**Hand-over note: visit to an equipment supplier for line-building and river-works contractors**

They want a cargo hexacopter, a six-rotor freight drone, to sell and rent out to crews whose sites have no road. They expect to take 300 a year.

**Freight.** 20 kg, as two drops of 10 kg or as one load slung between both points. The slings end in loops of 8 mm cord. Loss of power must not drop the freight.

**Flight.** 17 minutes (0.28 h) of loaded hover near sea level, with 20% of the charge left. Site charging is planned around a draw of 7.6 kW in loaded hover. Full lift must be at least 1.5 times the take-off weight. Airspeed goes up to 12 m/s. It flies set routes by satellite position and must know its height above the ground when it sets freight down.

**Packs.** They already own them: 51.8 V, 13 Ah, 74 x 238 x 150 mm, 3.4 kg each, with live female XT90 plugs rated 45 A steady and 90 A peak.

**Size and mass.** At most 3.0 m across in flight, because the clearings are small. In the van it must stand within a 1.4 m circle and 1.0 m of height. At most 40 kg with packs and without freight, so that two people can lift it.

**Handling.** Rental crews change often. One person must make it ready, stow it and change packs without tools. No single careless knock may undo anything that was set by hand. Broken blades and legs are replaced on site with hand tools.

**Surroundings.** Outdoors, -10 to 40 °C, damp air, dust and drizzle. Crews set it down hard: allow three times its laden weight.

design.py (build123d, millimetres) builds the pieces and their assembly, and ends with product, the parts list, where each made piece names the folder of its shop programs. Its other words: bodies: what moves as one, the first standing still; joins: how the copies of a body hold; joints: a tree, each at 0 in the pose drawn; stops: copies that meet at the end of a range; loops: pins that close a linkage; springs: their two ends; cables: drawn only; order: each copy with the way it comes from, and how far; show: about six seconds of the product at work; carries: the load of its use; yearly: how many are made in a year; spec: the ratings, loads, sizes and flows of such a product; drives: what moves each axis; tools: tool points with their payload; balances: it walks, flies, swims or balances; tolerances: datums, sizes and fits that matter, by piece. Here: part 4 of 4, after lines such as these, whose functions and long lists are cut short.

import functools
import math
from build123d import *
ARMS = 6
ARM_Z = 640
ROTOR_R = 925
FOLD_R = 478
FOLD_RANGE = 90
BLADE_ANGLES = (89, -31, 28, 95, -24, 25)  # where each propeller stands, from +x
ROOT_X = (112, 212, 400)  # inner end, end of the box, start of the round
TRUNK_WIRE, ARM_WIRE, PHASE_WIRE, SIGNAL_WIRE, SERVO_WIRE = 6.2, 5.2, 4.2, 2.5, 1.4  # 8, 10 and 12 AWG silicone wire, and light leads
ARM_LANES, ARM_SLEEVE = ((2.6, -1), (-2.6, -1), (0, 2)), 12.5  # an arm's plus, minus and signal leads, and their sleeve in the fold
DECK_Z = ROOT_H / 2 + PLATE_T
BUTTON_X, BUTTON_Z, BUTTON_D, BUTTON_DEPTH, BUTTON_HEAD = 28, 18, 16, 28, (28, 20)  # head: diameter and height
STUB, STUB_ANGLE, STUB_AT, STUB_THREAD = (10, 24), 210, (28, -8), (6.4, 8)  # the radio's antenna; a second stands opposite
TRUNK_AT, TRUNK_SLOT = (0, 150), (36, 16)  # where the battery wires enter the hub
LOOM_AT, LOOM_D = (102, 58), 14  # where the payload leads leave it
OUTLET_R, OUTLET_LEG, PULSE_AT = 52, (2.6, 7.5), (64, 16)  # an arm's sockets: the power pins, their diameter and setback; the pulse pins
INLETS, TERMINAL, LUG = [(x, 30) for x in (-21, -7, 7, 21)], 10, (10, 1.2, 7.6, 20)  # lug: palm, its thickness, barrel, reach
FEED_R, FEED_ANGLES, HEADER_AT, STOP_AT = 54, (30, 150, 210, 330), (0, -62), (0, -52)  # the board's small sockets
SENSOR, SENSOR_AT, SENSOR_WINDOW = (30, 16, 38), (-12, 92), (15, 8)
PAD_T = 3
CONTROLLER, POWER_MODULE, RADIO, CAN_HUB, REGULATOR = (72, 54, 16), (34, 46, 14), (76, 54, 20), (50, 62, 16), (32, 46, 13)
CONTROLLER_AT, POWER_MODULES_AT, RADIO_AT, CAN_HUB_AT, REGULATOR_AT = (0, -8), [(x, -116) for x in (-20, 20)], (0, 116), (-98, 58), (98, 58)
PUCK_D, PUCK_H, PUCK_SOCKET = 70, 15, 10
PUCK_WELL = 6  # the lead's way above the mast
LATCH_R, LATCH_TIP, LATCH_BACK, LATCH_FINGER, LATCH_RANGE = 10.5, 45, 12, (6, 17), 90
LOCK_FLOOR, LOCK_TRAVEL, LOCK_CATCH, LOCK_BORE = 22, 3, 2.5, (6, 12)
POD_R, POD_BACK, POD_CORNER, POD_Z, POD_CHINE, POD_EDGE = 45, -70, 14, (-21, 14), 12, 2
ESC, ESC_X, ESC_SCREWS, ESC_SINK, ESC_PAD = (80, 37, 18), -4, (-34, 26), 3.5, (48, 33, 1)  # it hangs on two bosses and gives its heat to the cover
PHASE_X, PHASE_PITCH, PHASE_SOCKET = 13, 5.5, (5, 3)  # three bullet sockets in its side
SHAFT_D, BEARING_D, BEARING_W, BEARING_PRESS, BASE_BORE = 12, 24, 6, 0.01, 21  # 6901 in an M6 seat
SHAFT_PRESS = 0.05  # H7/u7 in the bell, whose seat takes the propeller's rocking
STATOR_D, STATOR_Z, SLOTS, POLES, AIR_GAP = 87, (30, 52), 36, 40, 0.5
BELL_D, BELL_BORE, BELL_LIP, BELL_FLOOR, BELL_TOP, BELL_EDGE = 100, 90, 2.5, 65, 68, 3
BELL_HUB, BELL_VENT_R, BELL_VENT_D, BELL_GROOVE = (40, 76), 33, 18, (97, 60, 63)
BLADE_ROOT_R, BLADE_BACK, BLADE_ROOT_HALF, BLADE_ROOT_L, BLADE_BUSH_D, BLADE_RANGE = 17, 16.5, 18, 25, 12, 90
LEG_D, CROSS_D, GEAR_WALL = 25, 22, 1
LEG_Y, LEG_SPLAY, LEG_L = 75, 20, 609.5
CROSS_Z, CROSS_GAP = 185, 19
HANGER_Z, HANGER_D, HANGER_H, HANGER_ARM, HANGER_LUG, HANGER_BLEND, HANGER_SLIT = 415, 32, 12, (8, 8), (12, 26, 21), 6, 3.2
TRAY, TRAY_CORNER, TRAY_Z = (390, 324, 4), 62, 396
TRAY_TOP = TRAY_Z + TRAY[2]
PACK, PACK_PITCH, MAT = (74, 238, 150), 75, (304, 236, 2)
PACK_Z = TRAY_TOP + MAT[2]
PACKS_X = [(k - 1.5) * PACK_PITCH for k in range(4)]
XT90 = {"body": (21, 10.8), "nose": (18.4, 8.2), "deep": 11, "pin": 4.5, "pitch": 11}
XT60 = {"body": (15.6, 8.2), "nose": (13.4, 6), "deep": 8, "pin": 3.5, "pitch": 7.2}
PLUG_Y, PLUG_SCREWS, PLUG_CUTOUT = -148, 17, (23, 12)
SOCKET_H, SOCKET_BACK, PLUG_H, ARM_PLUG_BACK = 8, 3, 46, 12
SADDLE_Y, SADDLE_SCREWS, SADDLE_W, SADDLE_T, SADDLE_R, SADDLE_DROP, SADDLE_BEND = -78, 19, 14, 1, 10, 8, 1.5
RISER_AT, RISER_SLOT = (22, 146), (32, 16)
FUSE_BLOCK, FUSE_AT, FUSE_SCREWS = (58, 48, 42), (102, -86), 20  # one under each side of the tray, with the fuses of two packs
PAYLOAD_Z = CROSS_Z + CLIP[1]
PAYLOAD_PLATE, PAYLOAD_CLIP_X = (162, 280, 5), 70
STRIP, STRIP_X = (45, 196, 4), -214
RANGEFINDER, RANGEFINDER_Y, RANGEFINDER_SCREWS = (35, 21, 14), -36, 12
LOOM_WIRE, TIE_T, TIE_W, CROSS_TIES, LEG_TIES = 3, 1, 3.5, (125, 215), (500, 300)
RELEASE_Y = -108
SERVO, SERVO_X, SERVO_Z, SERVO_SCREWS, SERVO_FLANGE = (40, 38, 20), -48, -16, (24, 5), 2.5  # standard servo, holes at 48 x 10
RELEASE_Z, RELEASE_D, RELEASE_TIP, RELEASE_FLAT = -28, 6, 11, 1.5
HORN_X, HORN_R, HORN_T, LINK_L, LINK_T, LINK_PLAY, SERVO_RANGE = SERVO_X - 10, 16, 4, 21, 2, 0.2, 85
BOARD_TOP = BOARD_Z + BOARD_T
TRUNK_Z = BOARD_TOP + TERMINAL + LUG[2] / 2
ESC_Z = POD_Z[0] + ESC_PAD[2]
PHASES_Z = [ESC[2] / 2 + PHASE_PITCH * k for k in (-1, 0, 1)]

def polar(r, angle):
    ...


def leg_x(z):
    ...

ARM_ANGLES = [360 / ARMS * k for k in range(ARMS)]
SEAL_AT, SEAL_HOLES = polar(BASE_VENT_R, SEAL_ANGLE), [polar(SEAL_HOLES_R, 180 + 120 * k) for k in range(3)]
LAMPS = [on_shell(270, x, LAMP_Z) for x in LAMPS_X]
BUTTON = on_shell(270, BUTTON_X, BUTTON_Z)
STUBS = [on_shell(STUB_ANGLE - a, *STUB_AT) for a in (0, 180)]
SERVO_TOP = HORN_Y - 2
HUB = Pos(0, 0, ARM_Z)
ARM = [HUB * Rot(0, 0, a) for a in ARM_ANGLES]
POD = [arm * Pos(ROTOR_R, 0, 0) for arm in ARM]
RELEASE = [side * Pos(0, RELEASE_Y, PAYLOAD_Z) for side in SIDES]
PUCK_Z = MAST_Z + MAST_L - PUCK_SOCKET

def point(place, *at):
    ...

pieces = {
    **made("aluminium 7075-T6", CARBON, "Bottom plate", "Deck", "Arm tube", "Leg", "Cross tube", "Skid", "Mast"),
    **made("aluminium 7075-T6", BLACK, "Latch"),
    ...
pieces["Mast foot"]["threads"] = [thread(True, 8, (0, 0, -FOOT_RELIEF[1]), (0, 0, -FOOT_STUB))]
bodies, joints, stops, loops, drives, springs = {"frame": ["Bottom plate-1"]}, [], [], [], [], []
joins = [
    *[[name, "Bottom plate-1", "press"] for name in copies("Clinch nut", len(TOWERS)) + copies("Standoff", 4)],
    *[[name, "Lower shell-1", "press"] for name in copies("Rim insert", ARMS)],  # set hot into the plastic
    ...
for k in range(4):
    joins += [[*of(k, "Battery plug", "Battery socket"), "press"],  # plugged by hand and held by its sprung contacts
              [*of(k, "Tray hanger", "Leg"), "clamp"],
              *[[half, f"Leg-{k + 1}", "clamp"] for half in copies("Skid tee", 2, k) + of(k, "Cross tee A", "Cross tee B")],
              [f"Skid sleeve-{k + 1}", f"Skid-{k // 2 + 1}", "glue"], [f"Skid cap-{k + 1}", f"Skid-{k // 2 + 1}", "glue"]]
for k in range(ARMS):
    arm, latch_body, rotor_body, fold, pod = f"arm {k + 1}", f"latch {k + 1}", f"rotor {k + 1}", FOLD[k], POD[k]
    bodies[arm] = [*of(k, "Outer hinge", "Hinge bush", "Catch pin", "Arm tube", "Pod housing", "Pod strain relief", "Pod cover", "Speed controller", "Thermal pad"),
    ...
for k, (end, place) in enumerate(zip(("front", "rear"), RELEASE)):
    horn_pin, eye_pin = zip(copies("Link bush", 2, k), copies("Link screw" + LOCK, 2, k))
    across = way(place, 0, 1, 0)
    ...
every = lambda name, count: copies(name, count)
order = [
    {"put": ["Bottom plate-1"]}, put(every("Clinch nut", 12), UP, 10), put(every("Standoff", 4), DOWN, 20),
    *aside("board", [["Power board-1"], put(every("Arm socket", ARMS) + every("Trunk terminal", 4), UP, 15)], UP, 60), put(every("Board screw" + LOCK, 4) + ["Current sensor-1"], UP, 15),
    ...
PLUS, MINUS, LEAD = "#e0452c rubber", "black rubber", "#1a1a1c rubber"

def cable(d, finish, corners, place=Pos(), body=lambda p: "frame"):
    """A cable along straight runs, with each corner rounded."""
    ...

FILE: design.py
PORT_Z, LOW_PORT, UNDER_DECK = DECK_Z + PAD_T + CONTROLLER[2] / 2, DECK_Z + 9, 12
cables = []


def slack(start, bends):
    """The leads lie in waves in root and tube, and give 65 mm; the fold takes 54."""
    return [(start - 8, 0), *((start + 15 + 30 * n, 14 * (-1) ** n) for n in range(bends)), (start + 30 * bends + 8, 0)]


ESC_END, ESC_LEADS = ROTOR_R + ESC_X - ESC[0] / 2, ESC_Z + ESC[2] - 4
ARM_RUN = [(ROOT_X[0] - 5, 0), *slack(200, 6), (FOLD_R - 35, 0), (FOLD_R + 35, 0), *slack(590, 7), (ROTOR_R + POD_BACK + 4, 0), (ESC_END, ESC_LEADS)]
PLUG_END, PLUG_Z = OUTLET_R + OUTLET_LEG[1] + XT60["deep"] + ARM_PLUG_BACK, BOARD_TOP + XT60["body"][1] / 2
for k, angle in enumerate(ARM_ANGLES):
    link = lambda p, k=k: f"arm {k + 1}" if p.X > FOLD_R else "frame"
    starts = [[(PLUG_END + x, side * XT60["pitch"] / 2, PLUG_Z) for x in (0, 6)] for side in (1, -1)] + [[(PULSE_AT[0] + x, PULSE_AT[1], BOARD_TOP + 3) for x in (9, 16)]]
    for start, (y, rise), d, colour in zip(starts, ARM_LANES, (ARM_WIRE, ARM_WIRE, SIGNAL_WIRE), (PLUS, MINUS, LEAD)):
        cables.append(cable(d, colour, [*start, *((x, y, z + rise) for x, z in ARM_RUN)], ARM[k], link))
    # A stiff braided sleeve, tied on the leads, guides them back into both bores and keeps them from between the butting faces
    cables.append(cable(ARM_SLEEVE, LEAD, [(FOLD_R + x, 0, 0) for x in (-80, -45, 45, 80)], ARM[k], link))
    for (u, v), z, colour in zip(SEAL_HOLES, PHASES_Z, (PLUS, MINUS, "#d8b820 rubber")):
        x, y = SEAL_AT[0] + u, SEAL_AT[1] + v
        run = [(x, y, STATOR_Z[0] - 4.5), (x, y, ESC_Z + z), (PHASE_X, y, ESC_Z + z), (PHASE_X, ESC[1] / 2 - PHASE_SOCKET[1], ESC_Z + z)]
        cables.append(cable(PHASE_WIRE, colour, run, POD[k], lambda p: f"arm {k + 1}"))

PLUG_TOP, CUP_Z, PACK_FACE, PACK_TOP = TRAY_TOP + SOCKET_H + PLUG_H, TRAY_TOP + SOCKET_H - XT90["deep"] - SOCKET_BACK, 3 - PACK[1] / 2, PACK_Z + PACK[2]
POLES_X, HANG = (-XT90["pitch"] / 2, XT90["pitch"] / 2), CUP_Z - 22
FUSE_FRONT, FUSE_SIDE = FUSE_AT[1] - FUSE_BLOCK[1] / 2, FUSE_AT[0] - FUSE_BLOCK[0] / 2
for x in PACKS_X:
    for pole, colour, start, bulge, out, top in zip(POLES_X, (PLUS, MINUS), (-14, 4), (20, 31), (32, 22), (PACK_TOP - 12, PACK_TOP - 24)):
        cables.append(cable(TRUNK_WIRE, colour, [(x + start, PACK_FACE, top), (x + start + 18, PLUG_Y - out, top + 8), (x + bulge, PLUG_Y - out + 4, top - 36),
                                                 (x + pole, PLUG_Y, PLUG_TOP + 14), (x + pole, PLUG_Y, PLUG_TOP)]))
    for n, colour in enumerate(("#2a9d7c rubber", "#d8b820 rubber", "white rubber", "#5a55b0 rubber")):  # balance lead, parked on its pack
        at, out = x - 24 + 1.6 * n, PACK_FACE - 26 + 2 * n
        cables.append(cable(SERVO_WIRE, colour, [(at, PACK_FACE, PACK_TOP - 24), (at, out, PACK_TOP - 24), (at + 8, out, PACK_TOP - 80), (at + 8, PACK_FACE, PACK_TOP - 80)]))
for n, (side, pole) in enumerate((side, pole) for pole in (0, 1) for side in (-1, 1)):
    level, lane, inlet = HANG + 7 * pole, TRUNK_WIRE * 1.05 * (n - 1.5), INLETS[n]
    fork, splice = [(side * x, PLUG_Y + y, level) for x, y in ((65, 34), (40, 45))]
    for x in PACKS_X[side + 1:side + 3]:  # black tails: plus to its fuse, under the minus tails; minus spliced under heat-shrink
        cup, dip = x + POLES_X[pole], HANG - (10, 0)[pole]
        entry = cup if abs(x) > PACK_PITCH else side * (FUSE_SIDE + 12)
        tail = [fork, splice] if pole else [(entry, FUSE_FRONT - 14, dip), (entry, FUSE_FRONT, dip)]
        cables.append(cable(ARM_WIRE, MINUS, [(cup, PLUG_Y, CUP_Z), (cup, PLUG_Y, dip), *tail]))
    z, through = TRAY_Z - (11, 5)[pole], SENSOR_AT[0] + 3.2 * side if pole == 0 else inlet[0]
    hub = [(lane, TRUNK_AT[1]), (lane, TRUNK_AT[1] - 28), (through, SENSOR_AT[1] + 12), (through, SENSOR_AT[1] - 12), (inlet[0], inlet[1] + LUG[3] + 8), (inlet[0], inlet[1] + LUG[3])]
    outlet = [] if pole else [(side * FUSE_SIDE, FUSE_FRONT + 10, level)]
    cables.append(cable(TRUNK_WIRE, (PLUS, MINUS)[pole], [*outlet, splice, (3 * side, SADDLE_Y - 14, z), (3 * side, SADDLE_Y + 40, z),
                                                          (RISER_AT[0] + lane, RISER_AT[1] - 50, z - 9), (RISER_AT[0] + lane, RISER_AT[1], z - 9), (RISER_AT[0] + lane, RISER_AT[1], TRAY_Z + 50),
                                                          (lane, TRUNK_AT[1], PACK_TOP), *((x, y, ARM_Z + TRUNK_Z) for x, y in hub)]))


def from_board(at, window, *onward, high=7, level=LOW_PORT):
    """From a socket on the board, under the deck and up through one of its windows."""
    return [(*at, BOARD_TOP + high), (*at, UNDER_DECK), (*window, UNDER_DECK), *((x, y, level) for x, y in (window, *onward))]


def edge(at, size, axis, side):
    return at[axis] + side * size[axis] / 2


FRONT, REAR, RIGHT = edge(CONTROLLER_AT, CONTROLLER, 1, -1), edge(CONTROLLER_AT, CONTROLLER, 1, 1), edge(CONTROLLER_AT, CONTROLLER, 0, 1)
MODULE_EDGE, RADIO_EDGE, REGULATOR_EDGE = edge(POWER_MODULES_AT[0], POWER_MODULE, 1, 1), edge(RADIO_AT, RADIO, 1, -1), edge(REGULATOR_AT, REGULATOR, 0, -1)
FEEDS = (((86, 4), edge(REGULATOR_AT, REGULATOR, 1, -1)), ((-32, 66), RADIO_EDGE), ((-32, -72), MODULE_EDGE), ((32, -72), MODULE_EDGE))
for corners in (*[from_board(polar(FEED_R, angle), window, (window[0], end), high=11) for angle, (window, end) in zip(FEED_ANGLES, FEEDS)],  # the four fused feeds
                *[[(x, MODULE_EDGE, LOW_PORT), (x, FRONT, LOW_PORT)] for x in (-16, 16)],  # 5 V and battery volts to the flight controller
                from_board(HEADER_AT, (30, -57), (30, FRONT), level=PORT_Z),  # the six motors' pulses
                [(14, REAR, PORT_Z), (14, RADIO_EDGE, PORT_Z)],  # radio link
                [(-RIGHT, 8, PORT_Z), (CAN_HUB_AT[0], 8, PORT_Z), (CAN_HUB_AT[0], edge(CAN_HUB_AT, CAN_HUB, 1, -1), PORT_Z)],  # CAN bus
                [(RIGHT, 8, PORT_Z), (58, 8, PORT_Z), (62, 42, LOW_PORT), (REGULATOR_EDGE, 42, LOW_PORT)],  # servo pulses
                [(edge(SENSOR_AT, SENSOR, 0, 1), SENSOR_AT[1], UNDER_DECK), (30, SENSOR_AT[1], UNDER_DECK), (30, 66, UNDER_DECK), (30, 66, PORT_Z), (30, REAR, PORT_Z)],  # current sensor
                [(0, 0, PUCK_Z + PUCK_SOCKET + PUCK_WELL - ARM_Z), (0, 0, 60), (*CAN_HUB_AT, 60), (*CAN_HUB_AT, DECK_Z + CAN_HUB[2])]):  # GNSS and compass
    cables.append(cable(LOOM_WIRE, LEAD, corners, HUB))
for (at, out), side, bends in zip(STUBS, (-1, 1), ([(-135, 110), (-140, -40)], [(110, 116)])):  # coax
    back, drop = at - out * STUB_THREAD[1], at - out * (STUB_THREAD[1] + 14)
    cables.append(cable(2, LEAD, [*((x, y, PORT_Z) for x, y in ((edge(RADIO_AT, RADIO, 0, side), RADIO_AT[1]), *bends, (drop.X, drop.Y))), drop, back], HUB))
for (at, out), x in zip(LAMPS, (-10, -5)):
    back = at - out * 10
    cables.append(cable(2, LEAD, [back, back - out * 14, (x, -148, 43), (x, -70, 43), (x, -52, PORT_Z + 2), (x, FRONT, PORT_Z + 2)], HUB))
back = BUTTON[0] - BUTTON[1] * BUTTON_DEPTH
cables.append(cable(2, LEAD, [*from_board(STOP_AT, (-30, -57), (8, -95), (8, -148), level=47), back - BUTTON[1] * 5, back], HUB))

SERVO_LEAD = (SERVO_X - SERVO[0] / 2, RELEASE_Y + SERVO_TOP - SERVO[1] + 6, PAYLOAD_Z + SERVO_Z)
PLATE_EDGE, OVER_TUBE, BY_LEG = PAYLOAD_PLATE[0] / 2, CROSS_Z + CROSS_D / 2 + LOOM_WIRE / 2 + 0.3, LEG_Y - LEG_D / 2 - LOOM_WIRE / 2 - 0.3
under = lambda y, x: [(PLATE_EDGE + 10, y, PAYLOAD_Z - 3), (x, y, PAYLOAD_Z - 3)]
starts = [[(REGULATOR_EDGE, y, LOW_PORT), (48, y, LOW_PORT), (48, y, 10)] for y in (64, 59)]
starts.append([(edge(CAN_HUB_AT, CAN_HUB, 0, 1), 58, PORT_Z), (-46, 58, PORT_Z), (-46, 58, 14), (60, 48, 16)])

ends = [[(PLATE_EDGE + 10, -SERVO_LEAD[1], SERVO_LEAD[2]), (-SERVO_LEAD[0], -SERVO_LEAD[1], SERVO_LEAD[2])],
        [*under(-54, -PLATE_EDGE - 10), (-PLATE_EDGE - 10, -LEG_Y, OVER_TUBE + 4), (-PLATE_EDGE - 10, *SERVO_LEAD[1:]), SERVO_LEAD],
        [*under(-51, STRIP_X + 50), *[(STRIP_X + x, RANGEFINDER_Y, PAYLOAD_Z - 5) for x in (32, RANGEFINDER[0] / 2)]]]
for n, (start, end) in enumerate(zip(starts, ends)):  # rear servo, front servo, rangefinder: down the right rear leg and along its cross tube
    lane, (u, v) = 3.2 * (1 - n), polar(2, 120 * n)
    hole = (LOOM_AT[0] + u, LOOM_AT[1] + v)
    leg_run = [(leg_x(z) + lane, y, z) for z, y in ((545, BY_LEG - 8), (520, BY_LEG), (470, BY_LEG), (HANGER_Z + 15, BY_LEG - 6), (HANGER_Z - 25, BY_LEG - 6), (340, BY_LEG), (260, BY_LEG))]
    route = [*[(x, y, ARM_Z + z) for x, y, z in start], (*hole, ARM_Z + 10), (*hole, PACK_TOP + 22), (150, BY_LEG - 14 + lane, PACK_TOP + 20), *leg_run,
             (leg_x(220) - 10 + lane, BY_LEG - 4, 220), (236, LEG_Y + lane, OVER_TUBE), (PLATE_EDGE + 10, LEG_Y + lane, OVER_TUBE), *end]
    if n < 2:
        cables += [cable(SERVO_WIRE, colour, route, Pos(core)) for colour, core in ((PLUS, (0.8, -0.3, 0.2)), (MINUS, (-0.3, 0.8, 0.2)), ("white rubber", (-0.4, -0.4, 1)))]
    else:
        cables.append(cable(LOOM_WIRE, LEAD, route))


def each(name, value, count=ARMS):
    return {f"{name} {k + 1}": value for k in range(count)}


def folded_blades(share):
    """Both blades of each rotor, swung toward the hub."""
    return {f"blade {b + 1}": math.copysign(BLADE_RANGE * share, math.sin(math.radians(BLADE_ANGLES[b // 2] - ARM_ANGLES[b // 2] + 180 * (b % 2)))) for b in range(2 * ARMS)}


product = {
    "name": "Cargo hexacopter drone",
    "yearly": 300,
    "pieces": pieces, "bodies": bodies, "joins": joins, "joints": joints, "stops": stops, "loops": loops, "drives": drives, "springs": springs, "cables": cables, "order": order,
    "balances": True,
    "tolerances": {"Motor shaft": {"features": [{"at": [(SHAFT_D + SHAFT_PRESS) / 2, 0, (BELL_FLOOR + BELL_HUB[1]) / 2], "size": "h7"}]}},
    "tools": [{"on": f"Release pin-{k + 1}", "at": point(place, 0, 0, RELEASE_Z), "payload_kg": 10} for k, place in enumerate(RELEASE)],
    "carries": [{"on": every("Release pin", 2), "newtons": 200}],
    "show": [
        {"move": each("rotor", 720), "seconds": 1.2, "steady": True},
        {"move": {**each("rotor", 1440), "front release": SERVO_RANGE, "rear release": SERVO_RANGE}, "seconds": 1.2, "steady": True},
        {"move": {**each("rotor", 1800), "front release": 0, "rear release": 0}, "seconds": 0.9},
        {"move": each("lock", LOCK_TRAVEL), "seconds": 0.2},
        {"move": {**each("latch", LATCH_RANGE), **folded_blades(0.97)}, "seconds": 0.8},
        {"move": each("fold", FOLD_RANGE), "seconds": 1.2},
        {"move": each("fold", 0), "seconds": 1},
        {"move": {**each("latch", 0), **folded_blades(0)}, "seconds": 0.8},
        {"move": each("lock", 0), "seconds": 0.2}],
    # With 20 kg slung between both pins, each rotor lifts 92 N at 2,800 rpm; at 3,719 rpm, just above the speed cap of 3,662, it would lift 160 N for 6.3 N m.
    "spec": {"grams": 32100, "volts": 51.8, "watts": 7600, "run_hours": 0.28, "use": "vehicle, outdoor", "rpm": 3719,
             "work": [{"drive": f"{end} release", "by": "motor", "out": f"{end} pin", "travel": 18, "newtons": 70, "rated": 1600} for end in ("front", "rear")]},
}
